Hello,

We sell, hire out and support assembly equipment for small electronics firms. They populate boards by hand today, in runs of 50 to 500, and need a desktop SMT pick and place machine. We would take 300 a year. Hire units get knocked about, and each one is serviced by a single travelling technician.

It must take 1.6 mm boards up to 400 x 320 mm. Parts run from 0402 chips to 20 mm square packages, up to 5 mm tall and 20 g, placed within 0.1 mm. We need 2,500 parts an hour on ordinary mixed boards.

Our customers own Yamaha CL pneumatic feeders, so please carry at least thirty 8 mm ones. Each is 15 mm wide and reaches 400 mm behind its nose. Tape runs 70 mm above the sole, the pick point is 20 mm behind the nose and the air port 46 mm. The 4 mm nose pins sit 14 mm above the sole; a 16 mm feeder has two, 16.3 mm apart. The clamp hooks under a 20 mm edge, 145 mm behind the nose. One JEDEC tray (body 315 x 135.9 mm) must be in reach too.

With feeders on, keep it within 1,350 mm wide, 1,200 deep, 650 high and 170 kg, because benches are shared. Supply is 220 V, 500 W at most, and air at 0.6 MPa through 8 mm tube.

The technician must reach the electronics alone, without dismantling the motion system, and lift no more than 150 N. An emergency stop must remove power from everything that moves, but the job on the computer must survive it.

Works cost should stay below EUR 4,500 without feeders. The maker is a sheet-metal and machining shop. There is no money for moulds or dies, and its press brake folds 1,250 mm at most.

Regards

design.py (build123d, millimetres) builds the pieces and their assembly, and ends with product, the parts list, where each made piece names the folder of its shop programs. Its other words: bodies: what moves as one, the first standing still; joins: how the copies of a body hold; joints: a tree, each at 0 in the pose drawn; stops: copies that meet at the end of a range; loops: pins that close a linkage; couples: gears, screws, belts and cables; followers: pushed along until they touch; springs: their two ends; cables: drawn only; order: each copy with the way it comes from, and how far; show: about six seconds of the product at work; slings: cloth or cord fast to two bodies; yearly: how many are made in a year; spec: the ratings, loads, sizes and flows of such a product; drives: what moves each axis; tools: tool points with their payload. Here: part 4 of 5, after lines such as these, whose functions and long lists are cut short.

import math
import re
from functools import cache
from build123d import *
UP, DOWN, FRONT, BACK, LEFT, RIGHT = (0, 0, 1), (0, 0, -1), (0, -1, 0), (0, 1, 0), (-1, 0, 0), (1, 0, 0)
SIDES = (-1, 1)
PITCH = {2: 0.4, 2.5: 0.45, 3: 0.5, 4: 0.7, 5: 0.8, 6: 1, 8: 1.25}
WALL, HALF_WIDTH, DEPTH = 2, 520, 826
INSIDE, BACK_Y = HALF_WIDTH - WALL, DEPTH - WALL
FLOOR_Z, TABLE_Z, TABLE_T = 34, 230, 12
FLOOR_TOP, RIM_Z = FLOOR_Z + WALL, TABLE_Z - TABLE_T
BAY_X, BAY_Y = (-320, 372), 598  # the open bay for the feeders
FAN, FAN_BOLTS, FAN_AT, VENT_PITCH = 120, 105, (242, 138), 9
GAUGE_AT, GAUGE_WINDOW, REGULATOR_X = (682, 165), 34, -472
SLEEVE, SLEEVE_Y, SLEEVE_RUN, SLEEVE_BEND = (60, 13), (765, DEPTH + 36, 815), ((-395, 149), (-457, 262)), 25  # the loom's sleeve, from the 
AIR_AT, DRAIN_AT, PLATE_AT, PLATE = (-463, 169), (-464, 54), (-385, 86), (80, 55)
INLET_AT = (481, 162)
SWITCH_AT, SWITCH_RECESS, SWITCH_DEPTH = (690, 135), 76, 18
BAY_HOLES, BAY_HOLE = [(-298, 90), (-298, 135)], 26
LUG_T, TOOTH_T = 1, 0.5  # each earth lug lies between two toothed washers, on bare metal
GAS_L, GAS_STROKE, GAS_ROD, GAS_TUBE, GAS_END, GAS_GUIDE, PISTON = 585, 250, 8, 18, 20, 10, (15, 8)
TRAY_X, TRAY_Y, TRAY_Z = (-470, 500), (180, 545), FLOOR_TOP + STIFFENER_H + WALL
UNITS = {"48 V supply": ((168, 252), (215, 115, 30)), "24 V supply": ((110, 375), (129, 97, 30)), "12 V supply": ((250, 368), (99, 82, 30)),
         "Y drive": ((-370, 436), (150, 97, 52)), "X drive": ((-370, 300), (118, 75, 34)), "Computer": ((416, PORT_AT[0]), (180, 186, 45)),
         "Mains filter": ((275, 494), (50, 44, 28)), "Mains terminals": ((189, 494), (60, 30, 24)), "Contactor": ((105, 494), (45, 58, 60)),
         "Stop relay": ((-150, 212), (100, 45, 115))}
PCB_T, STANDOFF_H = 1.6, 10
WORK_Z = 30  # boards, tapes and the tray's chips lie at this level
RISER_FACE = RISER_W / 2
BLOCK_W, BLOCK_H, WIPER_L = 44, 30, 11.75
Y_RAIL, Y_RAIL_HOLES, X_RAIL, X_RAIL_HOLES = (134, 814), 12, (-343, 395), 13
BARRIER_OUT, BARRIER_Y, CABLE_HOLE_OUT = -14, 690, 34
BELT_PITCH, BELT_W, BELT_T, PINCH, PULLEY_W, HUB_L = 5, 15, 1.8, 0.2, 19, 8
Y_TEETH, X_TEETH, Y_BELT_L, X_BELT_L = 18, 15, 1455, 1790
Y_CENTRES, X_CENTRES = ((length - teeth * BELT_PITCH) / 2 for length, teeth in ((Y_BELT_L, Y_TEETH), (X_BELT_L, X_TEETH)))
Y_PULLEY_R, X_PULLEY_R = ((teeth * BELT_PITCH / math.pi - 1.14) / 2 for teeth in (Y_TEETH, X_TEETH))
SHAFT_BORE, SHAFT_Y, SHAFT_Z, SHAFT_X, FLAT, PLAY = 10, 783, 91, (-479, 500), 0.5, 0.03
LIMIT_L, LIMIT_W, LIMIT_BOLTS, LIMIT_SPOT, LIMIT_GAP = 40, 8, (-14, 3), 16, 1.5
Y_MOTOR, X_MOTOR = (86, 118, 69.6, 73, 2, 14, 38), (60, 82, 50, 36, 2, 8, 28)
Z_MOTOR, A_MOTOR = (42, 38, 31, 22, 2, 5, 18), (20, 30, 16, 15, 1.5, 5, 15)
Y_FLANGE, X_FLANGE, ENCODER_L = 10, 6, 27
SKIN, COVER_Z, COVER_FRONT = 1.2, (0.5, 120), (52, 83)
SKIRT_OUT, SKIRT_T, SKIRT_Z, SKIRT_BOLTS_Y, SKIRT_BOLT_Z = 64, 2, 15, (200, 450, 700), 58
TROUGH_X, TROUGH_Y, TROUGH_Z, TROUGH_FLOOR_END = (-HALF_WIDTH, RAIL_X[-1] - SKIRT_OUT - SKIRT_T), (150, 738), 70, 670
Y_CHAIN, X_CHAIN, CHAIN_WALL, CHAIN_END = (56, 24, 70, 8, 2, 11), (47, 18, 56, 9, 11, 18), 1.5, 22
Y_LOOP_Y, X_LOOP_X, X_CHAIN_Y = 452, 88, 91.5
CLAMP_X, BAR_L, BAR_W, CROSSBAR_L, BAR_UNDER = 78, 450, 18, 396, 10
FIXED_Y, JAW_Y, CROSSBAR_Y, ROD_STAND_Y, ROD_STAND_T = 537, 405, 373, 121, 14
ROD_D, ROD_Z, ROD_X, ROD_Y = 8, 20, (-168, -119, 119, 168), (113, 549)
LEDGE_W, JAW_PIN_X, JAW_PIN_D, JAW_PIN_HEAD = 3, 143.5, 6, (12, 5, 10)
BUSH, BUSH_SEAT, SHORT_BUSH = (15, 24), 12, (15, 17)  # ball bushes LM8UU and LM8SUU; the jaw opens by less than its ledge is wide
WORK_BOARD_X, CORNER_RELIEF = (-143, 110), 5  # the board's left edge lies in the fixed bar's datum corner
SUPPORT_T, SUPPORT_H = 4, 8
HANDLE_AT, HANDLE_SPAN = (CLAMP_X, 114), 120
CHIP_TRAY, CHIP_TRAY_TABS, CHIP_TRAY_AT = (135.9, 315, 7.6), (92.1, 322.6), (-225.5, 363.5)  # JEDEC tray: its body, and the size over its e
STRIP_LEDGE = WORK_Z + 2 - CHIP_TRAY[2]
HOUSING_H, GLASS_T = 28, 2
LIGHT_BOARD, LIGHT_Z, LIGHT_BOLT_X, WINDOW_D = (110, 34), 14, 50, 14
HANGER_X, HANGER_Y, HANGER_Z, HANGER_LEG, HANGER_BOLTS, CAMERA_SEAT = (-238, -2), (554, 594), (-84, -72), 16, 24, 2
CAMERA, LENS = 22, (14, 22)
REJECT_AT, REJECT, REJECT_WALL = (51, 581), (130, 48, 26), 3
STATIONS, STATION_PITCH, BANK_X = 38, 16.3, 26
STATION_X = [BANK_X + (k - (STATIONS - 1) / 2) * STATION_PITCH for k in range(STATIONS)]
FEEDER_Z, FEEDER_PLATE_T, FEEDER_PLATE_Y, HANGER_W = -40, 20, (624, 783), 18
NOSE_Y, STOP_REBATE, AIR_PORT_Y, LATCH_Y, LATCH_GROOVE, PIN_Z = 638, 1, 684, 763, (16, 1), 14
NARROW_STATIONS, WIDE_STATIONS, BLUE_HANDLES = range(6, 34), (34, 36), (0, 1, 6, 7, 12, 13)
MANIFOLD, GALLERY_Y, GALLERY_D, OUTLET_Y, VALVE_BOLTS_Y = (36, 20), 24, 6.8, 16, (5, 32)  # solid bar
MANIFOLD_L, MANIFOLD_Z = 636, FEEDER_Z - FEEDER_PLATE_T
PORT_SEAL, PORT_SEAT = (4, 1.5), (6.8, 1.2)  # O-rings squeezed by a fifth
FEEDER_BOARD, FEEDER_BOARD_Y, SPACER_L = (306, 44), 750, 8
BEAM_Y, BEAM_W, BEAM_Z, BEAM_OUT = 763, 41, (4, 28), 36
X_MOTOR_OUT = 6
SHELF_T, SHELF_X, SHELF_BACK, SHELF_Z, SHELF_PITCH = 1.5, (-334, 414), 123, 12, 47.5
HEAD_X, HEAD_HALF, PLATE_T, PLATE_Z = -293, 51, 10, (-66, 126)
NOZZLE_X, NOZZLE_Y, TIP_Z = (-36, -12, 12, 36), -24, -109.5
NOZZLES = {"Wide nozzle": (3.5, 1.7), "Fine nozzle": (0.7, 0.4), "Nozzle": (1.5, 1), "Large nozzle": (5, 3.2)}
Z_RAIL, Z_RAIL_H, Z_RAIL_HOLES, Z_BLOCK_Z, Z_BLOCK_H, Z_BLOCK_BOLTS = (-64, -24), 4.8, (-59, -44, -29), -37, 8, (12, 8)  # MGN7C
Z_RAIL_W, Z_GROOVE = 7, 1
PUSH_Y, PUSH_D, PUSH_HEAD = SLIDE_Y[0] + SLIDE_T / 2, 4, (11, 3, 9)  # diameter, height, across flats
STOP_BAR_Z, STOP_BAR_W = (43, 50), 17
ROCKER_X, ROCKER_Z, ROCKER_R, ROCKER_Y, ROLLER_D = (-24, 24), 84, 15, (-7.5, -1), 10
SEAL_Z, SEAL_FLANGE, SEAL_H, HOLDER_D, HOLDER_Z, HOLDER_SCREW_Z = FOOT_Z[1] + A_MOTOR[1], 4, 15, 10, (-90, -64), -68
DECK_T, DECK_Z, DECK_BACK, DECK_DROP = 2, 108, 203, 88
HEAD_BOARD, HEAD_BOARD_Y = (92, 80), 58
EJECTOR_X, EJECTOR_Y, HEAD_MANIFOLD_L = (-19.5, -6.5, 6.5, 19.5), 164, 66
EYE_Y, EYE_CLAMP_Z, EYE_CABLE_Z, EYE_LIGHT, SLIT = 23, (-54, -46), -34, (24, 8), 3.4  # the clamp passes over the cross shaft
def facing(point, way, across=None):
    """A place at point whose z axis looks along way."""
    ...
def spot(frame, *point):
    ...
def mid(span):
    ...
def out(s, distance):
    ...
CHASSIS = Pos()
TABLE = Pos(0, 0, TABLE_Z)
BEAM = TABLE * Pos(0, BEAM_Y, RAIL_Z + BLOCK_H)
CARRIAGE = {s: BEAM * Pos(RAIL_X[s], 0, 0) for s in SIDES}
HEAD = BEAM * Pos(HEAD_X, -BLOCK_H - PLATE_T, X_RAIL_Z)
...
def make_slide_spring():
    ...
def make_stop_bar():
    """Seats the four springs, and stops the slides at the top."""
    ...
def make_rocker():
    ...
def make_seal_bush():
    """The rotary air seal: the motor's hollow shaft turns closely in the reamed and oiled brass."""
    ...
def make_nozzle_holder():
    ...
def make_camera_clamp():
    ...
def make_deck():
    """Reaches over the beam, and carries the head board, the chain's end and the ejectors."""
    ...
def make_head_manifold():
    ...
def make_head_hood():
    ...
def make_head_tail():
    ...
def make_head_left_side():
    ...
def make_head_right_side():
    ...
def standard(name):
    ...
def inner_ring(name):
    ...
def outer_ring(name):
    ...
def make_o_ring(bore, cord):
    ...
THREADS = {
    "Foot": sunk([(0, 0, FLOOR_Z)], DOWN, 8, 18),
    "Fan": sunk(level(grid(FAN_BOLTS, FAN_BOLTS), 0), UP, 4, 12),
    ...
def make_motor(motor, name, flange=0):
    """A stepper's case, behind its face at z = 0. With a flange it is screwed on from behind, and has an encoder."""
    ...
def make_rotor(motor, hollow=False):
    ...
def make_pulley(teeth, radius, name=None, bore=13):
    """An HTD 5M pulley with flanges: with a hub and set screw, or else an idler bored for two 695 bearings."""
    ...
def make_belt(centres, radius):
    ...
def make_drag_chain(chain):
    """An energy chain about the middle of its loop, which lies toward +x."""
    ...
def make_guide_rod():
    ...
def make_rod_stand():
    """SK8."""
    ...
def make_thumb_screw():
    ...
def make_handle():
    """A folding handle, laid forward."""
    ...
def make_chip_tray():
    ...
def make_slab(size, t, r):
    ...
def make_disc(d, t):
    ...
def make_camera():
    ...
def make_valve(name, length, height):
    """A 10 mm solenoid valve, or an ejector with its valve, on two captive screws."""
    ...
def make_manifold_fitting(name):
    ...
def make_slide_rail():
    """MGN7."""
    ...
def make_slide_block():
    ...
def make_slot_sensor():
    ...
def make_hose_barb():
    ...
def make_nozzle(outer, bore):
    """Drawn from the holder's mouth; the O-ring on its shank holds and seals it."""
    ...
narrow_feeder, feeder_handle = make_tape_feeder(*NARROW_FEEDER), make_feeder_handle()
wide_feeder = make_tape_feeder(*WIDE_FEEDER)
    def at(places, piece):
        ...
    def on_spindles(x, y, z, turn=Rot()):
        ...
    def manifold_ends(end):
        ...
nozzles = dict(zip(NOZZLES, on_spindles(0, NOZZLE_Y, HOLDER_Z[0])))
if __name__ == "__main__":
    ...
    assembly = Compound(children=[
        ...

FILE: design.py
        *at([place * Pos(0, 0, -SKIRT_T - SKIRT_SPACER[2]) for s in SIDES for place in SKIRT_SCREWS[s].places], make_skirt_spacer()),  # Skirt spacer
        TABLE * make_chain_trough(),  # Chain trough-1
        TABLE * make_trough_nose(),  # Trough nose-1
        Y_CHAIN_PLACE * make_drag_chain(Y_CHAIN),  # Y drag chain-1

        FIXED_BAR * make_fixed_bar(),  # Fixed bar-1
        JAW * make_jaw(),  # Jaw-1
        CROSSBAR * make_crossbar(),  # Crossbar-1
        *at([CLAMP * Pos(x, 0, ROD_Z) for x in ROD_X], make_guide_rod()),  # Guide rod
        *at([CLAMP * Pos(x, ROD_STAND_Y, 0) for x in ROD_X], make_rod_stand()),  # Rod stand
        *at([JAW * facing((x, BUSH_SEAT - BUSH[1], ROD_Z), BACK) for x in ROD_X], sleeve(BUSH[0], ROD_D + PLAY, BUSH[1])),  # Jaw bush
        *at([CROSSBAR * facing((x, 0, ROD_Z), BACK) for x in ROD_X[1:3]], sleeve(SHORT_BUSH[0], ROD_D + PLAY, SHORT_BUSH[1])),  # Crossbar bush
        *at([JAW * facing((i * JAW_PIN_X, 0, ROD_Z), BACK) for i in SIDES], make_jaw_pin()),  # Jaw pin
        *at([CROSSBAR * facing((i * JAW_PIN_X, BAR_W, ROD_Z), BACK) for i in SIDES], make_jaw_spring()),  # Jaw spring
        *at([CROSSBAR * facing((s * (ROD_X[3] + ROD_D / 2), BAR_W / 2, ROD_Z), (s, 0, 0)) for s in SIDES], make_thumb_screw()),  # Thumb screw
        *at(SUPPORTS, make_board_support()),  # Board support
        *at([place * Pos(0, 0, SUPPORT_H) for place in SUPPORTS[:2]], make_support_pin()),  # Support pin
        TABLE * Pos(mid(WORK_BOARD_X), mid((JAW_Y + BAR_W, FIXED_Y)), WORK_Z - PCB_T) * make_slab((WORK_BOARD_X[1] - WORK_BOARD_X[0], FIXED_Y - JAW_Y - BAR_W + 2 * LEDGE_W), PCB_T, 2),  # Work board-1
        TABLE * Pos(*HANDLE_AT, 0) * make_handle(),  # Handle-1
        *at(STRIPS, make_tray_strip()),  # Tray strip
        TABLE * Pos(*CHIP_TRAY_AT, STRIP_LEDGE) * make_chip_tray(),  # Chip tray-1
        BIG_PLACE * make_camera_housing(),  # Camera housing-1
        BIG_PLACE * Pos(0, 0, 8) * sleeve(57.8, 30, 9),  # Ring light-1
        BIG_PLACE * Pos(0, 0, HOUSING_H - GLASS_T) * make_disc(63.6, GLASS_T),  # Round glass-1
        BANK_PLACE * make_bank_housing(),  # Bank housing-1
        BANK_PLACE * Pos(0, 0, LIGHT_Z) * make_light_board(),  # Light board-1
        BANK_PLACE * Pos(0, 0, HOUSING_H - GLASS_T) * make_slab((LIGHT_BOARD[0] + 3.6, LIGHT_BOARD[1] + 5.6), GLASS_T, 6.5),  # Bank glass-1
        TABLE * make_camera_hanger(),  # Camera hanger-1
        *at(HANGER_LEGS, make_hanger_leg()),  # Hanger leg
        *at([*UP_CAMERAS, EYE], make_camera()),  # Camera
        TABLE * Pos(*REJECT_AT, 0) * make_reject_box(),  # Reject box-1

        FEEDER_PLATE * make_feeder_plate(),  # Feeder plate-1
        FEEDER_PLATE * make_feeder_stop(),  # Feeder stop-1
        TABLE * make_tape_guide(),  # Tape guide-1
        *at([TABLE * Pos(x, 0, FEEDER_Z) for x in FEEDER_HANGER_X], make_feeder_hanger()),  # Feeder hanger
        *at([TABLE * Pos(x, AIR_PORT_Y, z - PORT_SEAT[1] + PORT_SEAL[1] / 2) for z in (FEEDER_Z, MANIFOLD_Z) for x in STATION_X], make_o_ring(*PORT_SEAL)),  # Port seal
        FEEDER_MANIFOLD * make_feeder_manifold(),  # Feeder manifold-1
        *at(VALVES, make_valve("Feeder valve", 52, 16)),  # Feeder valve
        *at(manifold_ends(1), make_manifold_fitting("Manifold elbow")),  # Manifold elbow
        *at(manifold_ends(-1), make_manifold_fitting("Manifold plug")),  # Manifold plug
        *at(FEEDER_BOARDS, make_feeder_board()),  # Feeder board
        *at([place * Pos(0, 0, -PCB_T - SPACER_L) for place in FEEDER_BOARD_SCREWS.places], sleeve(6, 3.2, SPACER_L)),  # Board spacer
        *at(NARROW_FEEDERS, narrow_feeder),  # Tape feeder
        *at([place for k, place in enumerate(NARROW_FEEDERS) if k not in BLUE_HANDLES], feeder_handle),  # Black feeder handle
        *at([NARROW_FEEDERS[k] for k in BLUE_HANDLES], feeder_handle),  # Blue feeder handle
        *at(WIDE_FEEDERS, wide_feeder),  # Wide feeder

        CARRIAGE[-1] * make_left_carriage(),  # Left carriage-1
        CARRIAGE[1] * make_right_carriage(),  # Right carriage-1
        *at(ARMS, make_belt_arm()),  # Belt arm
        *at(ARMS, make_belt_grip()),  # Belt grip
        BEAM * make_beam(),  # Beam-1
        CARRIAGE[-1] * make_motor_stand(),  # Motor stand-1
        X_MOTOR_PLACE * make_motor(X_MOTOR, "X motor", X_FLANGE),  # X motor-1
        X_MOTOR_PLACE * Rot(0, 0, 90) * make_rotor(X_MOTOR),  # X rotor-1
        X_PULLEY * make_pulley(X_TEETH, X_PULLEY_R, "X pulley", X_MOTOR[5]),  # X pulley-1
        CARRIAGE[1] * make_idler_block(),  # Idler block-1
        X_IDLER * make_pulley(X_TEETH, X_PULLEY_R),  # X idler-1
        Pos((X_PULLEY.position + X_IDLER.position) / 2) * Pos(0, 0, PULLEY_W / 2) * make_belt(X_CENTRES, X_PULLEY_R),  # X belt-1
        CARRIAGE[-1] * make_motor_box(),  # Motor box-1
        CARRIAGE[1] * make_idler_box(),  # Idler box-1
        BEAM * make_chain_shelf(),  # Chain shelf-1
        BEAM * make_bracket_foot(),  # Bracket foot-1
        BEAM * make_chain_bracket(),  # Chain bracket-1
        X_CHAIN_PLACE * make_drag_chain(X_CHAIN),  # X drag chain-1

        SADDLE_PLACE * make_head_saddle(),  # Head saddle-1
        HEAD * make_head_plate(),  # Head plate-1
        HEAD * make_head_grip(),  # Head grip-1
        *at(Z_WAYS, make_slide_rail()),  # Slide rail
        *at(on_spindles(0, Z_GROOVE, Z_BLOCK_Z), make_slide_block()),  # Slide block
        *at(SPINDLES, make_slide()),  # Slide
        *at(on_spindles(0, PUSH_Y, STOP_BAR_Z[0], Rot(180, 0, 0)), make_push_rod()),  # Push rod
        *at(on_spindles(0, PUSH_Y, STOP_BAR_Z[1]), make_slide_spring()),  # Slide spring
        HEAD * make_stop_bar(),  # Stop bar-1
        *at(Z_MOTORS, make_motor(Z_MOTOR, "Z motor")),  # Z motor
        *at(Z_MOTORS, make_rotor(Z_MOTOR)),  # Z rotor
        *at(ROCKERS, make_rocker()),  # Rocker
        *at(ROLLERS, inner_ring("623")),  # Roller inner
        *at(ROLLERS, outer_ring("623")),  # Roller outer
        *at(ROCKERS, make_slot_sensor()),  # Slot sensor
        *at(A_MOTORS, make_motor(A_MOTOR, "A motor")),  # A motor
        *at(A_MOTORS, make_rotor(A_MOTOR, hollow=True)),  # A rotor
        *at(on_spindles(0, NOZZLE_Y, SEAL_Z), make_seal_bush()),  # Seal bush
        *at(on_spindles(0, NOZZLE_Y, SEAL_Z + SEAL_H), make_hose_barb()),  # Hose barb
        *at(on_spindles(0, NOZZLE_Y, 0), make_nozzle_holder()),  # Nozzle holder
        nozzles["Wide nozzle"] * make_nozzle(*NOZZLES["Wide nozzle"]),  # Wide nozzle-1
        nozzles["Fine nozzle"] * make_nozzle(*NOZZLES["Fine nozzle"]),  # Fine nozzle-1
        nozzles["Nozzle"] * make_nozzle(*NOZZLES["Nozzle"]),  # Nozzle-1
        nozzles["Large nozzle"] * make_nozzle(*NOZZLES["Large nozzle"]),  # Large nozzle-1
        *at(on_spindles(0, NOZZLE_Y, HOLDER_Z[0] + 7), make_o_ring(3.4, 1)),  # Nozzle seal
        HEAD * make_camera_clamp(),  # Camera clamp-1
        EYE * Pos(0, 0, CAMERA + LENS[1] - EYE_LIGHT[1]) * sleeve(EYE_LIGHT[0], LENS[0], EYE_LIGHT[1]),  # Head light-1
        HEAD * make_deck(),  # Deck-1
        HEAD_BOARD_PLACE * make_head_board(),  # Head board-1
        HEAD_MANIFOLD * make_head_manifold(),  # Head manifold-1
        *at(EJECTORS, make_valve("Ejector", 50, 30)),  # Ejector
        HEAD * make_head_hood(),  # Head hood-1
        HEAD * make_head_tail(),  # Head tail-1
        HEAD * make_head_left_side(),  # Head left side-1
        HEAD * make_head_right_side(),  # Head right side-1

        *standard("ISO4762 M2x6"),  # Cap screw M2x6
        *standard("ISO4762 M2x8"),  # Cap screw M2x8
        *standard("ISO4762 M3x6"),  # Cap screw M3x6
        *standard("ISO4762 M3x8"),  # Cap screw M3x8
        *standard("ISO4762 M3x10"),  # Cap screw M3x10
        *standard("ISO4762 M3x14"),  # Cap screw M3x14
        *standard("ISO4762 M3x16"),  # Cap screw M3x16
        *standard("ISO4762 M3x20"),  # Cap screw M3x20
        *standard("ISO4762 M3x25"),  # Cap screw M3x25
        *standard("ISO4762 M3x30"),  # Cap screw M3x30
        *standard("ISO4762 M3x45"),  # Cap screw M3x45
        *standard("ISO4762 M4x6"),  # Cap screw M4x6
        *standard("ISO4762 M4x8"),  # Cap screw M4x8
        *standard("ISO4762 M4x10"),  # Cap screw M4x10
        *standard("ISO4762 M4x14"),  # Cap screw M4x14
        *standard("ISO4762 M4x16"),  # Cap screw M4x16
        *standard("ISO4762 M4x20"),  # Cap screw M4x20
        *standard("ISO4762 M4x25"),  # Cap screw M4x25
        *standard("ISO4762 M4x30"),  # Cap screw M4x30
        *standard("ISO4762 M4x35"),  # Cap screw M4x35
        *standard("ISO4762 M4x50"),  # Cap screw M4x50
        *standard("ISO4762 M5x10"),  # Cap screw M5x10
        *standard("ISO4762 M5x16"),  # Cap screw M5x16
        *standard("ISO4762 M5x20"),  # Cap screw M5x20
        *standard("ISO4762 M5x25"),  # Cap screw M5x25
        *standard("ISO4762 M5x30"),  # Cap screw M5x30
        *standard("ISO4762 M5x45"),  # Cap screw M5x45
        *standard("ISO4762 M5x60"),  # Cap screw M5x60
        *standard("ISO4762 M5x80"),  # Cap screw M5x80
        *standard("ISO4762 M6x12"),  # Cap screw M6x12
        *standard("ISO4762 M6x16"),  # Cap screw M6x16
        *standard("ISO4762 M6x20"),  # Cap screw M6x20
        *standard("ISO4762 M6x50"),  # Cap screw M6x50
        *standard("ISO4762 M6x100"),  # Cap screw M6x100
        *standard("ISO4762 M8x16"),  # Cap screw M8x16
        *standard("ISO7380 M3x5"),  # Button screw M3x5
        *standard("ISO7380 M3x6"),  # Button screw M3x6
        *standard("ISO7380 M3x8"),  # Button screw M3x8
        *standard("ISO7380 M3x12"),  # Button screw M3x12
        *standard("ISO7380 M4x6"),  # Button screw M4x6
        *standard("ISO7380 M4x8"),  # Button screw M4x8
        *standard("ISO7380 M4x10"),  # Button screw M4x10
        *standard("ISO7380 M4x12"),  # Button screw M4x12
        *standard("ISO7045 M3x16"),  # Pan screw M3x16
        *standard("ISO7046 M3x8"),  # Cross screw M3x8
        *standard("ISO7046 M5x12"),  # Cross screw M5x12
        *standard("ISO10642 M5x10"),  # Countersunk screw M5x10
        *standard("ISO10642 M6x25"),  # Countersunk screw M6x25
        *standard("ISO4026 M2.5x3"),  # Set screw M2.5x3
        *standard("ISO4026 M3x4"),  # Set screw M3x4
        *standard("ISO4026 M4x5"),  # Set screw M4x5
        *standard("ISO4032 M3"),  # Nut M3
        *standard("ISO4032 M4"),  # Nut M4
        *standard("ISO4032 M8"),  # Nut M8
        *standard("ISO2338 8x16"),  # Dowel 8x16
        *standard("ISO2338 8x20"),  # Dowel 8x20
        *standard("CLINCH M3"),  # Clinch nut M3
        *standard("CLINCH M4"),  # Clinch nut M4
        *standard("CLINCH M5"),  # Clinch nut M5
        *standard("CLINCH M6"),  # Clinch nut M6
        *standard("STANDOFF M3x10"),  # Standoff M3x10
        *standard("STUD M3x8"),  # Stud M3x8
        *standard("STUD M4x12"),  # Stud M4x12
        *standard("RIVET 3x3"),  # Rivet 3x3
    ])


# ---------------------------------------------------------------- cables and hoses

def leg(body, frame, *points):
    """Corners of a cable's way on one body: (x, y, z), or (x, y, z, radius) for a wide bend."""
    return [(body, spot(frame, *point[:3]), point[3] if len(point) > 3 else None) for point in points]


def base(*points):
    return leg("frame", CHASSIS, *points)


def lid(*points):
    return leg("table", CHASSIS, *points)


def cable(d, finish, way):
    """Straight runs between the corners, with bends of three and a half diameters where there is room."""
    runs = [b[1] - a[1] for a, b in zip(way, way[1:])]
    through = [(way[0][0], way[0][1], runs[0])]
    for k, ((body, corner, radius), before, after) in enumerate(zip(way[1:], runs, runs[1:])):
        room = min(before.length * (0.5 if k else 0.95), after.length * (0.5 if k < len(runs) - 2 else 0.95))
        reach = radius or min(3.5 * d * math.tan(math.radians(before.get_angle(after)) / 2), room)
        through += [(body, corner - before.normalized() * reach, before), (body, corner + after.normalized() * reach, after)]
    through.append((way[-1][0], way[-1][1], runs[-1]))
    kept = [p for p, q in zip(through, through[1:]) if (q[1] - p[1]).length > 0.3] + through[-1:]
    return {"d": d, "finish": finish, "through": [[body, [round(v, 2) for v in point], [round(v, 3) for v in run.normalized()]] for body, point, run in kept]}


def twin(way):
    """A valve's two leads, side by side."""
    return [cable(1.3, finish, [(body, corner + Vector(i, 0, 0), radius) for body, corner, radius in way]) for i, finish in zip(SIDES, (RED, BLACK))]


def terminal(name, k, ledge=1):
    _, width, height = UNITS[name][1]
    return tuple(spot(UNIT[name], 9.5 * k, ledge * (width / 2 - 6), height - 10))


def socket(name):
    return tuple(spot(MOTION_PLACE, *MOTION_SOCKETS[name], PCB_T))


def computer_socket(k):
    """A lead's last run, into the computer's inner side."""
    x, y, z = spot(UNIT["Computer"], SOCKET_DEPTH - UNITS["Computer"][1][0] / 2, *COMPUTER_SOCKETS[k])
    return [(x - 28, y, 140), (x - 28, y, z), (x, y, z)]


def over(point, z):
    return (*point[:2], z)


def hop(start, end, z):
    return base(start, over(start, z), over(end, z), end)


def down_to(end, z):
    return [over(end, z), end]


def sleeved(lane):
    """Out through the rear panel and up over the table's edge, in the sleeve."""
    (low_x, low), (high_x, high) = ((x + 5 + lane, z) for x, z in SLEEVE_RUN)
    return base((low_x, BAY_Y - 20, low), (low_x, SLEEVE_Y[1], low, SLEEVE_BEND), (high_x, SLEEVE_Y[1], high, SLEEVE_BEND), (high_x, SLEEVE_Y[2] - 15, high))


def loom(lane):
    """On under the coupling, up into the trough and through the Y chain to the beam."""
    x, wide = mid(TROUGH_X) + lane, -476 + 0.8 * lane
    low = TABLE_Z + TROUGH_Z + SKIN + Y_CHAIN[1] / 2
    top, apex = low + 2 * Y_CHAIN[2], Y_LOOP_Y - Y_CHAIN[2]
    return sleeved(lane) + lid((wide, 745, SLEEVE_RUN[1][1]), (x, 672, low), (x, apex, low, Y_CHAIN[2]), (x, apex, top, Y_CHAIN[2]))


def floor_loop(start, lane, end_x):
    """A service loop: down from the table and along the floor behind the tray, from where the opening table draws it up."""
    x, y = start[0], TRAY_Y[1] + 7 + 5.5 * lane
    return lid(start) + base((x + 20, y, FLOOR_TOP + 4), (end_x, y, FLOOR_TOP + 4), (end_x, y, 140))


def side_loop(s, lane, end):
    """A service loop that hangs beside the bay, from a hole in the table to a socket."""
    x = BAY_X[s > 0] + s * (10 + 6 * lane)
    return lid((x, BARRIER_Y, 195)) + base((x, BARRIER_Y, 56), (x, BAY_Y - 10, 56), (x, BAY_Y - 10, 175 + 5 * lane), *down_to(end, 175 + 5 * lane))


def limit_lead(body, place, length):
    """The last run of a limit sensor's lead."""
    return leg(body, place, (-LIMIT_L / 2 - length, 0, LIMIT_W / 2), (-LIMIT_L / 2, 0, LIMIT_W / 2))


def bracket_turn(lane, y):
    return leg("beam", BEAM, (mid(TROUGH_X) + lane, y, BRACKET_Z + Y_CHAIN[1] / 2))


def ramp(lane, y):
    """Over the chain bracket, down to the shelf."""
    return bracket_turn(lane, y) + leg("beam", BEAM, (BRACKET[1][0] + 2, y, BRACKET_Z + Y_CHAIN[1] / 2), (BRACKET[2][0] + 6, y, SHELF_Z + X_CHAIN[1] / 2))


def to_head(lane, side):
    low, apex = SHELF_Z + X_CHAIN[1] / 2, X_LOOP_X + X_CHAIN[2]
    return loom(lane) + ramp(lane, X_CHAIN_Y + side) + leg("beam", BEAM, (apex, X_CHAIN_Y + side, low, X_CHAIN[2]), (apex, X_CHAIN_Y + side, low + 2 * X_CHAIN[2], X_CHAIN[2]))


def head(*points):
    return leg("head", HEAD, *points)


def head_socket(name, z, bend=None):
    end = (HEAD_SOCKETS[name][0], HEAD_BOARD_Y + HEAD_SOCKETS[name][1], DECK_Z - DECK_T + STANDOFF_H + PCB_T)
    return [(*over(end, z), bend), end]


def feeder_socket(board, name, drop):
    return [tuple(spot(FEEDER_BOARDS[board], *FEEDER_SOCKETS[name], PCB_T + z)) for z in (drop, 0)]


def start_at(point, z=SLEEVE_RUN[0][1]):
    return [point, over(point, z)]


BLACK, GREY, RED, BLUE, EARTH, HOSE = "black rubber", "grey plastic", "red plastic", "blue plastic", "#8ab82a plastic", "#3f7fd6 plastic"
CHAIN_EXIT_Y, CHAIN_EXIT_Z = X_CHAIN_Y + BLOCK_H + PLATE_T, DECK_Z + X_CHAIN[1] / 2
BUS_SIDE, AIR_SIDE, BUS_BEND = 7, 14, 18  # the head's bus cable lies behind the camera's in the X chain, with room to arch over to its socket
SHELF_LANE = BEAM_W + 5  # the right limit lead lies in the shelf's corner, ahead of its holes
HOLE = {s: (out(s, CABLE_HOLE_OUT), BARRIER_Y) for s in SIDES}
EARTH_LUGS = [tuple(spot(place, -4.5, 0, TOOTH_T + LUG_T)) for place in EARTH_PLACES]
SWITCH_X = INSIDE - SWITCH_DEPTH - 22

MAINS = [
    cable(6, BLACK, base((INLET_AT[0], DEPTH - 31, INLET_AT[1] + 3), (INLET_AT[0], 760, INLET_AT[1] + 3), (SWITCH_X, 738, SWITCH_AT[1] + 14), (SWITCH_X, SWITCH_AT[0] + 24, SWITCH_AT[1] + 14))),
    cable(6, BLACK, base((SWITCH_X, SWITCH_AT[0] - 24, SWITCH_AT[1]), (SWITCH_X, 640, SWITCH_AT[1]), (440, 565, SWITCH_AT[1]), *down_to(terminal("Mains filter", 1), SWITCH_AT[1]))),
    cable(5, BLACK, hop(terminal("Mains filter", -1), terminal("Mains terminals", 2), 105)),
    cable(5, BLACK, hop(terminal("Mains terminals", -2), terminal("48 V supply", -1), 128)),
    cable(5, BLACK, hop(terminal("Mains terminals", -1), terminal("24 V supply", 5), 112)),
    cable(5, BLACK, hop(terminal("Mains terminals", 0), terminal("12 V supply", -4), 120)),
    cable(3, EARTH, base((INLET_AT[0], DEPTH - 31, INLET_AT[1] + 7), (INLET_AT[0], 775, INLET_AT[1] + 7), (425, 760, 90), *down_to(EARTH_LUGS[2], 90))),
    cable(3, EARTH, base(*start_at(EARTH_LUGS[0], 100), (420, 560, 104), *down_to(terminal("Mains terminals", 1), 104))),
    cable(3, EARTH, base(*start_at(EARTH_LUGS[1], 170), (412, 700, 170), (400, 720, 120), over(EARTH_LUGS[3], 120)) + lid(EARTH_LUGS[3])),
]
LOW_VOLTAGE = [
    cable(6, RED, hop(terminal("48 V supply", -9), terminal("Contactor", 1), 160)),
    cable(6, RED, hop(terminal("Contactor", -1, -1), terminal("Y drive", 6), 146)),
    cable(6, RED, hop(terminal("Contactor", 0, -1), terminal("X drive", 5), 153)),
    cable(5, RED, hop(socket("motor supply"), terminal("Contactor", 0), 140)),
    cable(5, RED, hop(terminal("24 V supply", -5), socket("supply"), 104)),
    cable(4, RED, base(*start_at(terminal("12 V supply", 3), 140), *computer_socket(0))),
    cable(4, GREY, base(*start_at(socket("computer"), 140), *computer_socket(1))),
    cable(4, GREY, hop(socket("X drive"), terminal("X drive", 3), 112)),
    cable(4, GREY, hop(socket("Y drive"), terminal("Y drive", 4), 128)),
    cable(4, BLUE, hop(socket("contactor"), terminal("Contactor", -1), 134)),
    cable(3, BLACK, base(*start_at(socket("fan"), 116), (-470, FAN_AT[0], 116), (-470, FAN_AT[0], FAN_AT[1]), (-INSIDE + 25, FAN_AT[0], FAN_AT[1]))),
    *(cable(4, BLUE, leg("frame", place, (0, 0, -42), (0, 0, -75)) + base((place.position.X, 200 + 8 * k, 152), *down_to(terminal("Stop relay", 3 - 2 * k), 176 + 8 * k))) for k, place in enumerate((STOP_PLACE, START_PLACE))),
    cable(4, BLUE, hop(terminal("Stop relay", -2), socket("stop"), 176)),
    *(cable(3.5, BLACK, leg("table", place, (0, -CAMERA / 2 - 2, 10)) + floor_loop((place.position.X, HANGER_Y[0] - 14, place.position.Z + 10), 2 + k, 260 + 6 * k) + base(*computer_socket(3 + k)))
      for k, place in enumerate(UP_CAMERAS)),
    *(cable(3, BLACK, leg("table", place, (x, y, z), (x, y, -28)) + floor_loop((place.position.X + x, HANGER_Y[0] - 22, TABLE_Z - 28), k, 50 + 10 * k) + base(*down_to(socket(name), 140)))
      for k, (name, place, (x, y, z)) in enumerate((("ring light", BIG_PLACE, (-22, 0, 8)), ("bank light", BANK_PLACE, (*LIGHT_SOCKET, LIGHT_Z))))),
    cable(3, BLACK, limit_lead("table", Y_LIMITS[0], 20)[::-1] + lid((out(-1, RISER_FACE + 3), 270, 299), (out(-1, RISER_FACE + 3), 686, 299), (HOLE[-1][0] + 2, 686, 245), (HOLE[-1][0] + 2, 686, 205))
          + side_loop(-1, 0, socket("Y front"))),
    cable(3, BLACK, limit_lead("table", Y_LIMITS[1], 27)[::-1] + lid((HOLE[-1][0] + 3, 690, 250), (HOLE[-1][0] + 3, 690, 200)) + side_loop(-1, 1, socket("Y rear"))),
    *(cable(3, BLACK, leg("table", place, (-10, 0, 16)) + lid((HOLE[s][0] + 3 * s, BARRIER_Y, TABLE_Z + 16), (HOLE[s][0] + 3 * s, BARRIER_Y, 195)) + side_loop(s, 1 - s, socket(name)))
      for s, place, name in zip(SIDES, BARRIERS, ("emitter", "receiver"))),
    cable(5, GREY, base(*start_at(socket("feeders"), BAY_HOLES[1][1]), *((BAY_HOLES[1][0], y, BAY_HOLES[1][1]) for y in (560, 625)), (-275, 700, 100)) + lid(*feeder_socket(0, "bus", 55))),
    cable(5, GREY, lid(*feeder_socket(0, "bus", 24)[::-1], *feeder_socket(1, "bus", 24))),
    *(lead for k, valve in enumerate(VALVES) for lead in twin(leg("table", valve, (0, 52, 9)) + lid(*feeder_socket(k // 19, f"valve {k % 19 + 1}", 19.4)))),
]
GANTRY = [
    *(cable(d, BLACK, base(*start_at(terminal("Y drive", k))) + sleeved(lane) + lid((-452 + lane, 760, 242), (-452 + lane, 715 + j, 242), (-640 + j, 715 + j, 242), (-640 + j, SHAFT_Y + 8, 242))
            + leg("table", Y_MOTOR_PLACE, (-53, -8, -120 + j))) for d, k, lane, j in ((7, -3, -22, -6), (5, -5, -28.5, 6))),
    *(cable(d, BLACK, base(*start_at(terminal("X drive", k))) + loom(lane) + bracket_turn(lane, 54 + j) + leg("beam", BEAM, (out(-1, X_MOTOR_OUT) + j, 54 + j, BRACKET_Z + Y_CHAIN[1] / 2))
            + leg("beam", X_MOTOR_PLACE, (70.8 + j, j, -84), (40, j, -84))) for d, k, lane, j in ((7, -4, 12.5, 5), (5, -2, 19, -4))),
    *(cable(3, BLACK, base(*start_at(socket(name))) + loom(lane) + ramp(lane, y) + leg("beam", BEAM, *way) + limit_lead("beam", place, 22))
      for name, lane, y, place, way in (("X left", 2.5, 70, X_LIMITS[0], [(-350, 70, 24)]), ("X right", 6.5, 74, X_LIMITS[1], [(-320, 74, 21), (-290, SHELF_LANE, 14), (340, SHELF_LANE, 14)]))),
    cable(6, BLACK, base(*start_at(socket("head"))) + to_head(-7.5, BUS_SIDE)
          + head((-27, CHAIN_EXIT_Y + BUS_SIDE, CHAIN_EXIT_Z, BUS_BEND), (-27, 119.5, 136, 8), *head_socket("bus", 136, BUS_BEND))),
    cable(3.5, BLACK, base(*computer_socket(2)[::-1], (250, 420, 168), (-330, 520, 168)) + to_head(-1.5, -2)
          + head((-8, CHAIN_EXIT_Y - 2, CHAIN_EXIT_Z), (-8, 104, 124), (44, 84, 146), (48.5, -5, 140), (48.5, -5, EYE_CABLE_Z), (48, EYE_Y, EYE_CABLE_Z), (CAMERA / 2 + 2, EYE_Y, EYE_CABLE_Z))),
]

HEAD_LEADS = [
    *(cable(2.5, BLACK, head((x, 47, 61.5), (x, 58, 61.5), (s * 48.8, 58, 66), (s * 48.8, 24, 76), (s * 48.8, 24, 136), *head_socket(f"Z{k + 1}", 136))) for k, (s, x) in enumerate(zip(SIDES, ROCKER_X))),
    *(cable(2, GREY, head((x, -8, ROCKER_Z + FORK_Z + 15), (x, -8, 142), *head_socket(f"fork {k + 1}", 142))) for k, x in enumerate(ROCKER_X)),
    *(cable(2.5, BLACK, leg(f"slide {k + 1}", SPINDLES[k], (0, NOZZLE_Y - 11.5, SEAL_Z - 1), (0, NOZZLE_Y - 11.5, -14)) + head((x + 5, -33, 48), (x + 5, -52, 85), (x + 5, -30, 134), *head_socket(f"A{k + 1}", 134)))
      for k, x in enumerate(NOZZLE_X)),
    *(lead for k, x in enumerate(EJECTOR_X) for lead in twin(head((x, EJECTOR_Y, 147), (x, 155, 147), (x + 3, 146, 137), *head_socket(f"valve {k + 1}", 137)))),
    cable(3, BLACK, head((-EYE_LIGHT[0] / 2, EYE_Y, -64), (-48, EYE_Y, -64), (-48, EYE_Y, EYE_CABLE_Z), (-48.5, -5, EYE_CABLE_Z), (-48.5, -5, 140), *head_socket("light", 140))),
]
AIR = [
    cable(8, HOSE, base((AIR_AT[0], DEPTH - 21, AIR_AT[1]), (AIR_AT[0], 780, AIR_AT[1])) + leg("frame", REGULATOR, (0, 60, 0), (0, 34, 0))),
    cable(6, "clear", leg("frame", REGULATOR, (0, 0, -88), (0, 0, DRAIN_AT[1] - GAUGE_AT[1])) + base((DRAIN_AT[0], 740, DRAIN_AT[1]), (DRAIN_AT[0], DEPTH + 14, DRAIN_AT[1]))),
    cable(6, HOSE, leg("frame", REGULATOR, (0, -34, 0), (0, -70, 0)) + base((-440, 565, BAY_HOLES[0][1]), (BAY_HOLES[0][0], 565, BAY_HOLES[0][1]), (BAY_HOLES[0][0], 775, BAY_HOLES[0][1], 32))
          + leg("table", FEEDER_MANIFOLD, (MANIFOLD_L / 2 + 10, 107, MANIFOLD[1] / 2, 32), (MANIFOLD_L / 2 + 10, GALLERY_Y + 14, MANIFOLD[1] / 2))),
    cable(6, BLACK, leg("frame", REGULATOR, (0, -28, -18), (0, -28, -50), (67, -28, -50), (67, 45, SLEEVE_RUN[0][1] - GAUGE_AT[1])) + to_head(-15, AIR_SIDE)[1:]
          + head((-HEAD_MANIFOLD_L / 2 - 10, CHAIN_EXIT_Y + AIR_SIDE, CHAIN_EXIT_Z), (-HEAD_MANIFOLD_L / 2 - 10, EJECTOR_Y + GALLERY_Y - 14, DECK_Z + MANIFOLD[1] / 2))),
    *(cable(4, HOSE, head((port, EJECTOR_Y - 3, 134), (port, 96, 134), (port, 70, 153), (x, -18, 153), (x, -50, 88), (x, NOZZLE_Y, 42))
            + leg(f"slide {k + 1}", SPINDLES[k], (0, NOZZLE_Y, SEAL_Z + SEAL_H + 10))) for k, (x, port) in enumerate(zip(NOZZLE_X, EJECTOR_X))),
]


# ---------------------------------------------------------------- the product

def copies(name, last, first=1):
    return [f"{name}-{k}" for k in range(first, last + 1)]


def named(*things):
    """Copy names, from names, lists of names and fixings."""
    return [name for thing in things for name in ([thing] if isinstance(thing, str) else thing.copies if isinstance(thing, Fixings) else thing)]


def put(things, way=UP, travel=60):
    return {"put": named(things), "from": list(way), "travel": travel}


def fit(*sets):
    """Steps that set fixings along their own axes; studs and standoffs come from behind."""
    steps = []
    for fixings in sets:
        ways = {}
        for name, place in zip(fixings.copies, fixings.places):
            way = place.z_axis.direction * (-1 if fixings.kind in ("STUD", "STANDOFF") else 1)
            ways.setdefault(tuple(round(v, 4) + 0.0 for v in way), []).append(name)
        steps += [put(names, way, max(fixings.length, 6) + 6) for way, names in ways.items()]
    return steps


def aside(name, steps, way=UP, travel=200):
    return [{"group": name, "steps": steps}, put("@" + name, way, travel)]


def placed(steps):
    """The copies that steps put in."""
    return [name for step in steps for name in (placed(step["steps"]) if "group" in step else step["put"]) if name[0] != "@"]


def pairs(first, second, kind):
    """Joins of each of the first with the second, or with its own share of the second."""
    first, second = named(first), named(second)
    return [[name, second[k * len(second) // len(first)], kind] for k, name in enumerate(first)]


def made(material, finish, *names, **more):
    return {name: {"folder": name.lower().replace(" ", "_"), "material": material, "finish": finish, **more} for name in names}


def bought(name, what, material, finish, grams=None, **more):
    entry = {"bought": what, "material": material, "finish": finish, "grams": grams, "threads": THREADS.get(name), **more}
    return {name: {key: value for key, value in entry.items() if value}}


def xyz(place, *point):
    return [round(v, 3) for v in spot(place, *(point or (0, 0, 0)))]


def joint(name, kind, on, moves, at, axis, span=None, **more):
    return {"name": name, "type": kind, "on": on, "moves": moves, "at": at, "axis": list(axis), **({"range": list(span)} if span else {}), **more}


ALUMINIUM, SHEET_ALUMINIUM, SHEET_STEEL, STEEL, BRASS = "aluminium 6061-T6", "aluminium 5052-H32", "steel DC01", "steel", "brass C360"
WHITE_COAT, BLUE_COAT, GREY_COAT, BLACK_COAT, BLACK_ANODISED = "#f6f6f8 paint", "#1f55d8 paint", "#3b3b46 paint", "#17171c paint", "black anodised aluminium"
FOUR = range(1, 5)
GAS_SPRING = f"gas spring {GAS_ROD}/{GAS_TUBE}, {GAS_L} long, stroke {GAS_STROKE}, 400 N, damped, with a lock at full length and two ball studs M8"
X_BUFFER_NAME = "polyurethane buffer 24 x 29 x 10, bonded to a steel block"


def idler_stack(k, wheel, way):
    """An idler with its two bearings and the sleeve between them."""
    rings = [[f"Idler bearing inner-{n}", f"Idler bearing outer-{n}"] for n in (2 * k - 1, 2 * k)]
    back = [-v for v in way]
    return [put(wheel), put(rings[0], back, 10), put(f"Idler sleeve-{k}", way, 20), put(rings[1], way, 10)]


def idler_rings(k):
    return [f"Idler bearing outer-{n}" for n in (2 * k - 1, 2 * k)]


def riser_steps(k, side, way):
    deep, outer = ([f"Shaft bearing inner-{n}", f"Shaft bearing outer-{n}"] for n in (2 * k - 1, 2 * k))
    return [put(f"{side} riser-1"), put(deep, way, 55), put(f"Bearing spacer-{k}", way, 50), put(outer, way, 10)]


def spindle_steps(k):
    steps = [put([f"A motor-{k}", f"A rotor-{k}"]), put(f"Seal bush-{k}", UP, 12), put(SEAL_SCREWS.share(k - 1, 4), UP, 12), put(f"Hose barb-{k}", UP, 10)]
    return [{"group": f"spindle {k}", "steps": steps}, {"put": [f"@spindle {k}"], "path": [[0, 0, 16], [0, -60, 0]]}]


def gas_spring_steps(k, s):
    unit = [f"Gas spring rod-{k}", f"Gas spring tube-{k}", *copies("Ball stud", 2 * k, 2 * k - 1)]
    foot, head = BALL_NUTS.share(k - 1, 2)
    steps = [put(f"Gas spring bracket-{k}"), put(GAS_NUTS.share(k - 1, 2), DOWN, 12), put(unit, (s, 0, 0), 40), put(head, (-s, 0, 0), 15)]
    return [{"group": f"gas spring {k}", "steps": steps}, {"put": [f"@gas spring {k}"], "path": [[-14 * s, 0, 0], [0, 0, 200]]}, {"put": [foot], "path": [[10 * s, 0, 0], [0, 0, 40], [-40 * s, 0, 0], [0, 0, 160]]}]


CHASSIS_STEPS = [
    put("Floor-1"), *fit(EARTH_STUDS, STAY_STUDS), *(step for k in (1, 2) for step in aside(f"stiffener {k}", [put(f"Stiffener-{k}"), put(TRAY_NUTS.share(k - 1, 2), DOWN, 25)], UP, 30)),
    put(copies("Gas spring lug", 2), UP, 30), put("Bay wall-1", UP, 200), put("Tape chute-1", BACK, 30), put("Loom rest-1", LEFT, 20), put("Left side-1", LEFT, 40),
    *aside("right side", [put("Right side-1"), put("Switch ring-1", LEFT, 20), put("Port frame-1", LEFT, 20), put("Port frame-2", LEFT, 20), put("Switch plate-1", LEFT, 20)], RIGHT, 60),
    *aside("ledge", [put("Table ledge-1"), put(TABLE_NUTS.share(0, 2), DOWN, 30)], UP, 50), put("Apron-1", FRONT, 130),
    *(step for k, name in enumerate(("Air panel", "Power panel"))
      for step in aside(name.lower(), [put(f"{name}-1"), put(HINGE_NUTS.share(k, 2) + INLET_NUTS.copies * k, FRONT, 40), put(TABLE_NUTS.share(k + 2, 4), DOWN, 200)], BACK, 40)),
    put(copies("Toothed washer", 3), UP, 15), put(copies("Earth lug", 3), UP, 15), put(copies("Toothed washer", 7, 5), UP, 15), *fit(EARTH_NUTS),
    *aside("trim", [put("Trim-1"), *fit(TRIM_STUDS)], CHIN_OUT, 20), *fit(TRIM_NUTS),
    put(copies("Foot", 4), DOWN, 20), *fit(FOOT_SCREWS), put("Rating plate-1", BACK, 10), *fit(PLATE_RIVETS),
    put(["Drain grommet-1", *copies("Bay grommet", 2)], BACK, 10), put("Air inlet-1", BACK, 30), put("Air inlet nut-1", FRONT, 25),
    put("Mains inlet-1", BACK, 40), *fit(INLET_SCREWS),
    put("Main switch-1", LEFT, 25), put("Switch dial-1", RIGHT, 25), *fit(SWITCH_SCREWS), put("Switch knob-1", RIGHT, 25), *fit(KNOB_SCREW),
    put("Stop legend-1", SLOPE_OUT, 10), put(["Stop button-1", "Start button-1"], SLOPE_OUT, 25),
    {"put": ["Stop contacts-1", "Start contacts-1"], "path": [[-16 * v for v in SLOPE_OUT], [0, 0, -25], [0, 120, 0], [0, 0, 160]]},
    {"put": ["Fan-1"], "path": [[40, 0, 0], [0, 0, 200]]}, *fit(FAN_SCREWS),
    {"group": "regulator", "steps": [put("Regulator stay-1"), put("Filter regulator-1", LEFT, 20), *fit(REGULATOR_SCREWS)]}, {"put": ["@regulator"], "path": [[0, 0, 12], [30, 0, 0], [0, 0, 200]]}, *fit(STAY_NUTS),
    {"group": "electrics", "steps": [put("Electrics tray-1"), *fit(MOTION_STANDOFFS, UNIT_NUTS), put([f"{name}-1" for name in UNITS]), *fit(SUPPLY_SCREWS, UNIT_SCREWS), put("Motion board-1"), *fit(MOTION_SCREWS)]},
    {"put": ["@electrics"], "path": [[-19, 0, 0], [0, 0, 200]]}, *fit(TRAY_SCREWS),
    *(step for k, s in enumerate(SIDES, 1) for step in gas_spring_steps(k, s)),
]
TABLE_STEPS = [
    put("Table-1"), *aside("motor plate", [put("Motor plate-1"), put(MOTOR_PLATE_DOWEL.copies, DOWN, 20)], UP, 20), *fit(MOTOR_PLATE_SCREWS),
    put("Handle-1"), *fit(HANDLE_SCREWS), *(put(name, DOWN, 10) for name in ("Toothed washer-4", "Earth lug-4", "Toothed washer-8")), *fit(EARTH_SCREW),
    put(copies("Hanger leg", 2), DOWN, 20), *aside("cameras", [put("Camera hanger-1"), put(copies("Camera", 5)), *fit(CAMERA_SCREWS)], DOWN, 20), *fit(HANGER_SCREWS),
    *aside("tape guide", [put("Tape guide-1"), *fit(GUIDE_NUTS)], BACK, 30), *fit(GUIDE_SCREWS), put(copies("Feeder hanger", 2), DOWN, 20),
    *aside("feeder bank", [
        put("Feeder plate-1"), put("Feeder stop-1", UP, 20), *fit(FEEDER_STOP_SCREWS), *aside("manifold", [put("Feeder manifold-1"), put(copies("Port seal", 2 * STATIONS, STATIONS + 1), UP, 10)], DOWN, 10),
        *fit(MANIFOLD_SCREWS), put(copies("Feeder valve", STATIONS), DOWN, 15),
        put("Manifold elbow-1", LEFT, 30), put("Manifold plug-1", RIGHT, 30), put(copies("Board spacer", 12), DOWN, 10), put(copies("Feeder board", 2), DOWN, 40), *fit(FEEDER_BOARD_SCREWS),
        put(copies("Port seal", STATIONS), UP, 10)], DOWN, 20), *fit(FEEDER_BOLTS),
    put(copies("Light barrier", 2)), *fit(BARRIER_SCREWS),
    *(step for k in FOUR for step in aside(f"post {k}", [put(f"Post-{k}"), put(HEAD_DOWELS.share(k - 1, 4), UP, 20), put(FOOT_DOWELS.share(k - 1, 4), DOWN, 20)], UP, 20)),
    *(step for k, (s, side) in enumerate(zip(SIDES, ("Left", "Right")), 1) for step in aside(f"{side} riser".lower(), riser_steps(k, side, (s, 0, 0)), UP, 100)),
    *fit(POST_BOLTS), put(copies("Y rail", 2)), *fit(Y_RAIL_SCREWS), put(copies("Rail plug", 2 * Y_RAIL_HOLES), UP, 10),
    *(step for k in (1, 2) for step in aside(f"block {k}", [put(f"Y block-{k}"), put(f"Y wiper-{2 * k - 1}", BACK, 10), put(f"Y wiper-{2 * k}", FRONT, 10)], BACK, 130)),
    put(copies("Y buffer", 4)), *fit(Y_BUFFER_SCREWS), put(copies("Y limit sensor", 2), LEFT, 20), *fit(Y_LIMIT_SCREWS), put("Right panel-1", LEFT, 20), *fit(PANEL_SCREWS),
]
Y_DRIVE_STEPS = [
    put("Cross shaft-1", RIGHT, 1000), put("Pulley spacer-1", LEFT, 75), put("Pulley spacer-2", RIGHT, 40), put("Y pulley-1", LEFT, 130), put("Y pulley-2", RIGHT, 40), *fit(Y_PULLEY_SCREWS),
    *(step for k, s in enumerate(SIDES, 1) for step in (put(f"Idler plate-{k}", (s, 0, 0), 20), put(f"Idler shim-{k}", (s, 0, 0), 10),
                                                         *aside(f"idler {k}", idler_stack(k, f"Y idler-{k}", (s, 0, 0)), (s, 0, 0), 20))),
    *fit(Y_AXLES, IDLER_PLATE_SCREWS), put(copies("Tension lug", 2), FRONT, 20), *fit(Y_LUG_SCREWS), {"put": copies("Y belt", 2), "in_place": "threaded"}, *fit(Y_TENSION_SCREWS),
    put("Coupling-1", LEFT, 70), put(["Y motor-1", "Y rotor-1"], LEFT, 60), *fit(Y_MOTOR_SCREWS),
]
BEAM_STEPS = [
    put("Belt grip-1", LEFT, 40), put("Belt grip-2", RIGHT, 40), put(copies("Belt arm", 2)),
    *(step for k, name in enumerate(("Left carriage", "Right carriage")) for step in aside(name.lower(), [put(f"{name}-1"), put(BEAM_DOWELS.share(k, 2), UP, 20)], UP, 60)), *fit(Y_BLOCK_SCREWS, ARM_SCREWS),
    *aside("beam", [
        put("Beam-1"), put("X rail-1", FRONT, 20), *fit(X_RAIL_SCREWS), put(copies("Rail plug", 2 * Y_RAIL_HOLES + X_RAIL_HOLES, 2 * Y_RAIL_HOLES + 1), FRONT, 10),
        *aside("block 3", [put("Rail block-1"), put("Block wiper-1", RIGHT, 10), put("Block wiper-2", LEFT, 10)], LEFT, 180),
        *(put([f"X buffer-{k}", f"X buffer block-{k}"], FRONT, 30) for k in (1, 2)), *fit(X_BUFFER_SCREWS),
        put(copies("X limit sensor", 2)), *fit(X_LIMIT_SCREWS), put("Tension lug-3", RIGHT, 10), *fit(X_LUG_SCREWS), put("Bracket foot-1", BACK, 20), *fit(BRACKET_FOOT_SCREWS),
        *aside("shelf", [put("Chain shelf-1"), *fit(SHELF_CHAIN_NUTS)], BACK, 20), *fit(SHELF_SCREWS)], UP, 60), *fit(BEAM_BOLTS),
    put("Motor stand-1", UP, 80), *fit(STAND_FRONT_SCREWS, STAND_REAR_SCREWS),
    *aside("X motor", [put(["X motor-1", "X rotor-1"]), put("X pulley-1", DOWN, 35), *fit(X_PULLEY_SCREWS)], UP, 50), *fit(X_MOTOR_SCREWS),
    put("Idler block-1"), *fit(IDLER_BLOCK_SCREWS), put("Idler shim-3", UP, 10), *aside("idler 3", idler_stack(3, "X idler-1", UP), UP, 20), *fit(X_AXLE),
    {"put": ["X belt-1"], "in_place": "threaded"}, *fit(X_TENSION_SCREW),
]
HEAD_STEPS = [  # the head is built and tried on the bench
    put("Head plate-1"), *(put([f"Z motor-{k}", f"Z rotor-{k}"], BACK, 30) for k in (1, 2)), *fit(Z_MOTOR_SCREWS),
    *(step for k in (1, 2) for step in aside(f"rocker {k}", [
        put(f"Rocker-{k}"), *(put([f"Roller inner-{n}", f"Roller outer-{n}"], FRONT, 10) for n in (2 * k - 1, 2 * k)), put(ROLLER_SCREWS.share(k - 1, 2), FRONT, 15)], FRONT, 30)),
    *fit(ROCKER_SCREWS), put(copies("Slot sensor", 2), UP, 30), *fit(FORK_SCREWS),
    put(copies("Slide rail", 4), FRONT, 10), *fit(Z_RAIL_SCREWS), put(copies("Slide block", 4), DOWN, 45),
    *aside("head camera", [put("Camera clamp-1"), put("Camera-6", UP, 30), *fit(PINCH_SCREW), put("Head light-1", DOWN, 15)], BACK, 60), *fit(EYE_CLAMP_SCREWS),
    *aside("slides", [put("Stop bar-1"), put(copies("Slide", 4), DOWN, 10), put(copies("Slide spring", 4), UP, 30), put(copies("Push rod", 4), UP, 50)], FRONT, 30), *fit(STOP_BAR_SCREWS, SLIDE_SCREWS),
    *(step for k in FOUR for step in spindle_steps(k)), *fit(A_MOTOR_SCREWS),
    *(step for k, name in enumerate(NOZZLES, 1) for step in aside(f"nozzle {k}", [put(f"{name}-1"), put(f"Nozzle seal-{k}", UP, 10), put(f"Nozzle holder-{k}", UP, 15)], DOWN, 12)), *fit(HOLDER_SCREWS),
    *aside("deck", [
        put("Deck-1"), *fit(HEAD_STANDOFFS, DECK_CHAIN_NUTS, HOOD_NUTS), put("Head manifold-1"), *fit(HEAD_MANIFOLD_SCREWS), put(copies("Ejector", 4), UP, 15),
        put("Manifold elbow-2", LEFT, 30), put("Manifold plug-2", RIGHT, 30)], UP, 40), *fit(DECK_SCREWS), put("Head board-1"), *fit(HEAD_BOARD_SCREWS),
]
MOUNTING_STEPS = [
    put("Head saddle-1", FRONT, 20), *fit(X_BLOCK_SCREWS), *aside("head", HEAD_STEPS, FRONT, 230), *fit(SADDLE_SCREWS), put("Head grip-1", BACK, 8), *fit(X_GRIP_SCREWS),
    {"put": ["X drag chain-1"], "in_place": "threaded"}, *fit(SHELF_CHAIN_SCREWS, DECK_CHAIN_SCREWS),
    *aside("hood", [put("Head left side-1"), put("Head hood-1", RIGHT, 20), put("Head tail-1", RIGHT, 110), put("Head right side-1", RIGHT, 20)], UP, 260), *fit(HOOD_SCREWS, CHEEK_SCREWS),
]
COVER_STEPS = [
    put("Left cover-1", FRONT, 800), {"put": ["Right cover-1"], "path": [[0, 0, 10], [0, -800, 0]]}, *fit(*COVER_SCREWS.values()),
    put(copies("Skirt spacer", 3), LEFT, 20), put(copies("Skirt spacer", 6, 4), RIGHT, 20), put("Right skirt-1", RIGHT, 50), *fit(SKIRT_SCREWS[1]),
    *aside("trough", [put("Chain trough-1"), *fit(TROUGH_NUTS, TROUGH_CHAIN_NUTS), put("Left skirt-1", RIGHT, 20), *fit(TROUGH_SCREWS),
                      *aside("nose", [put("Trough nose-1"), *fit(NOSE_NUTS)], LEFT, 20), *fit(NOSE_SCREWS)], LEFT, 80), *fit(SKIRT_SCREWS[-1]),
]
WORK_STEPS = [
    *aside("large camera light", [put("Camera housing-1"), put("Ring light-1", UP, 30), put("Round glass-1", UP, 10)], UP, 30), *fit(BIG_SCREWS),
    *aside("bank light", [put("Bank housing-1"), put("Light board-1", UP, 30), *fit(LIGHT_SCREWS), put("Bank glass-1", UP, 10)], UP, 30), *fit(BANK_SCREWS),
    put(copies("Tray strip", 2), UP, 30), *fit(STRIP_SCREWS), put(copies("Board support", 4), UP, 30), *fit(SUPPORT_SCREWS),
    *aside("clamp", [
        put("Jaw-1"), put(copies("Jaw bush", 4), FRONT, 30), put(copies("Jaw spring", 2), FRONT, 10),
        *aside("crossbar", [put("Crossbar-1"), put(copies("Crossbar bush", 2), FRONT, 25)], FRONT, 10), put(copies("Jaw pin", 2), FRONT, 50),
        put(copies("Guide rod", 4), FRONT, 200), put("Fixed bar-1", BACK, 20), put(copies("Rod stand", 4), FRONT, 20), put("Thumb screw-1", LEFT, 35), put("Thumb screw-2", RIGHT, 35)], UP, 40),
    *fit(FIXED_BAR_SCREWS, ROD_STAND_SCREWS),
]
CLOSING_STEPS = [
    put("Motor box-1", UP, 200), put("Idler box-1", UP, 90), *fit(*BOX_SCREWS.values()),
    *aside("chain bracket", [put("Chain bracket-1"), *fit(BRACKET_CHAIN_NUTS)], BACK, 140), *fit(BRACKET_SCREWS),
    {"put": ["Y drag chain-1"], "in_place": "threaded"}, *fit(TROUGH_CHAIN_SCREWS, BRACKET_CHAIN_SCREWS),
    {"put": ["Loom sleeve-1"], "in_place": "threaded"}, {"put": ["Cable tie-1"], "in_place": "tied"},
]
HANDLES = [f"Blue feeder handle-{BLUE_HANDLES.index(k) + 1}" if k in BLUE_HANDLES else f"Black feeder handle-{k + 1 - sum(blue < k for blue in BLUE_HANDLES)}" for k in range(len(NARROW_STATIONS))]
FEEDERS = copies("Tape feeder", len(NARROW_STATIONS)) + copies("Wide feeder", 2)
LOADING_STEPS = [put(copies("Support pin", 2), UP, 30), put(["Work board-1", "Chip tray-1", "Reject box-1"], UP, 30), put(FEEDERS + HANDLES, BACK, 220)]
CLAMP_RANGE = (ROD_STAND_Y + ROD_STAND_T / 2 - CROSSBAR_Y, FIXED_Y - JAW_Y - BAR_W)


def nozzle_over(k, x, y):
    return {"x": round(x - HEAD_X - NOZZLE_X[k - 1], 2), "y": round(y - HEAD.position.Y - NOZZLE_Y, 2)}


def stroke(way):
    """Down to the work level, and up again."""
    swing = round(math.degrees(math.asin((HEAD.position.Z + TIP_Z - TABLE_Z - WORK_Z) / ROCKER_R)))
    return [{"move": {f"rocker {k}": way * swing for k in (1, 2)}, "seconds": 0.3}, {"move": {f"rocker {k}": 0 for k in (1, 2)}, "seconds": 0.3}]


RIDERS = {  # the bodies that move on the table
    "y shaft": named("Y rotor-1", "Coupling-1", "Cross shaft-1", copies("Shaft bearing inner", 4), copies("Pulley spacer", 2), copies("Y pulley", 2), Y_PULLEY_SCREWS),
    "left idler": ["Y idler-1", *idler_rings(1)], "right idler": ["Y idler-2", *idler_rings(2)],
    "beam": named("Beam-1", "Left carriage-1", "Right carriage-1", copies("Y block", 2), copies("Y wiper", 4), copies("Belt arm", 2), copies("Belt grip", 2), "X rail-1",
                  copies("Rail plug", 2 * Y_RAIL_HOLES + X_RAIL_HOLES, 2 * Y_RAIL_HOLES + 1), copies("X buffer", 2), copies("X buffer block", 2), copies("X limit sensor", 2), "Motor stand-1", "X motor-1", "Idler block-1",
                  "Tension lug-3", "Idler shim-3", "Idler sleeve-3", copies("Idler bearing inner", 6, 5), "X belt-1", "Motor box-1", "Idler box-1", "Chain shelf-1", "Bracket foot-1", "Chain bracket-1", "X drag chain-1",
                  Y_BLOCK_SCREWS, ARM_SCREWS, BEAM_BOLTS, BEAM_DOWELS, X_RAIL_SCREWS, X_BUFFER_SCREWS, X_LIMIT_SCREWS, STAND_FRONT_SCREWS, STAND_REAR_SCREWS, X_MOTOR_SCREWS, X_AXLE,
                  IDLER_BLOCK_SCREWS, X_LUG_SCREWS, X_TENSION_SCREW, *BOX_SCREWS.values(), SHELF_SCREWS, BRACKET_FOOT_SCREWS, BRACKET_SCREWS, BRACKET_CHAIN_SCREWS, BRACKET_CHAIN_NUTS,
                  SHELF_CHAIN_SCREWS, SHELF_CHAIN_NUTS),
    "x shaft": named("X rotor-1", "X pulley-1", X_PULLEY_SCREWS), "x idler": ["X idler-1", *idler_rings(3)],
    "head": named("Head plate-1", "Head saddle-1", "Rail block-1", copies("Block wiper", 2), "Head grip-1", copies("Slide rail", 4), "Stop bar-1", copies("Z motor", 2), copies("Slot sensor", 2),
                  "Camera clamp-1", "Camera-6", "Head light-1", "Deck-1", "Head board-1", "Head manifold-1", copies("Ejector", 4), "Manifold elbow-2", "Manifold plug-2",
                  "Head hood-1", "Head tail-1", "Head left side-1", "Head right side-1", X_BLOCK_SCREWS, SADDLE_SCREWS, X_GRIP_SCREWS, Z_RAIL_SCREWS, STOP_BAR_SCREWS, Z_MOTOR_SCREWS, FORK_SCREWS,
                  DECK_SCREWS, HEAD_BOARD_SCREWS, HEAD_STANDOFFS, HEAD_MANIFOLD_SCREWS, EYE_CLAMP_SCREWS, PINCH_SCREW, HOOD_SCREWS, HOOD_NUTS, CHEEK_SCREWS, DECK_CHAIN_SCREWS, DECK_CHAIN_NUTS),
    **{f"rocker {k}": named(f"Rocker-{k}", f"Z rotor-{k}", copies("Roller inner", 2 * k, 2 * k - 1), ROCKER_SCREWS.share(k - 1, 2), ROLLER_SCREWS.share(k - 1, 2)) for k in (1, 2)},
    **{f"roller {k}": [f"Roller outer-{k}"] for k in FOUR},
    **{f"slide {k}": named(*(f"{name}-{k}" for name in ("Slide", "Slide block", "Push rod", "Slide spring", "A motor", "Seal bush", "Hose barb")),
                           *(screws.share(k - 1, 4) for screws in (SLIDE_SCREWS, A_MOTOR_SCREWS, SEAL_SCREWS))) for k in FOUR},
    **{f"spindle {k}": named(f"{nozzle}-1", *(f"{name}-{k}" for name in ("A rotor", "Nozzle holder", "Nozzle seal")), HOLDER_SCREWS.share(k - 1, 4)) for k, nozzle in enumerate(NOZZLES, 1)},
    "crossbar": named("Crossbar-1", copies("Crossbar bush", 2), copies("Thumb screw", 2), copies("Jaw spring", 2)), "jaw": named("Jaw-1", copies("Jaw bush", 4), copies("Jaw pin", 2)),
    "work board": ["Work board-1"], **{f"support pin {k}": [f"Support pin-{k}"] for k in (1, 2)},
}

ON_TABLE = named([name for name in placed(TABLE_STEPS + WORK_STEPS + Y_DRIVE_STEPS + COVER_STEPS + LOADING_STEPS) if not any(name in body for body in RIDERS.values())],
                 "Y drag chain-1", TROUGH_CHAIN_SCREWS, copies("Hinge leaf", 2), LID_SCREWS, copies("Gas spring bracket", 2), GAS_SCREWS, GAS_NUTS, "Ball stud-2", "Ball stud-4", BALL_NUTS.copies[1::2])
UNSCREWED = 360 * TABLE_SCREWS.length / PITCH[TABLE_SCREWS.d]

product = {
    "name": "Desktop pick and place machine",
    "yearly": 300,
    "pieces": {
        **made(SHEET_STEEL, WHITE_COAT, "Floor", "Apron", "Left side", "Right side", "Air panel", "Power panel", "Bay wall", "Table ledge", "Stiffener", "Loom rest", "Tape chute", "Switch plate", "Port frame"),
        **made("mild steel S235", WHITE_COAT, "Switch ring", "Gas spring lug"), **made("mild steel S235", BLACK_COAT, "Chain bracket"),
        **made(SHEET_STEEL, BLUE_COAT, "Trim", "Right cover", "Right skirt", "Chain trough", "Trough nose"),
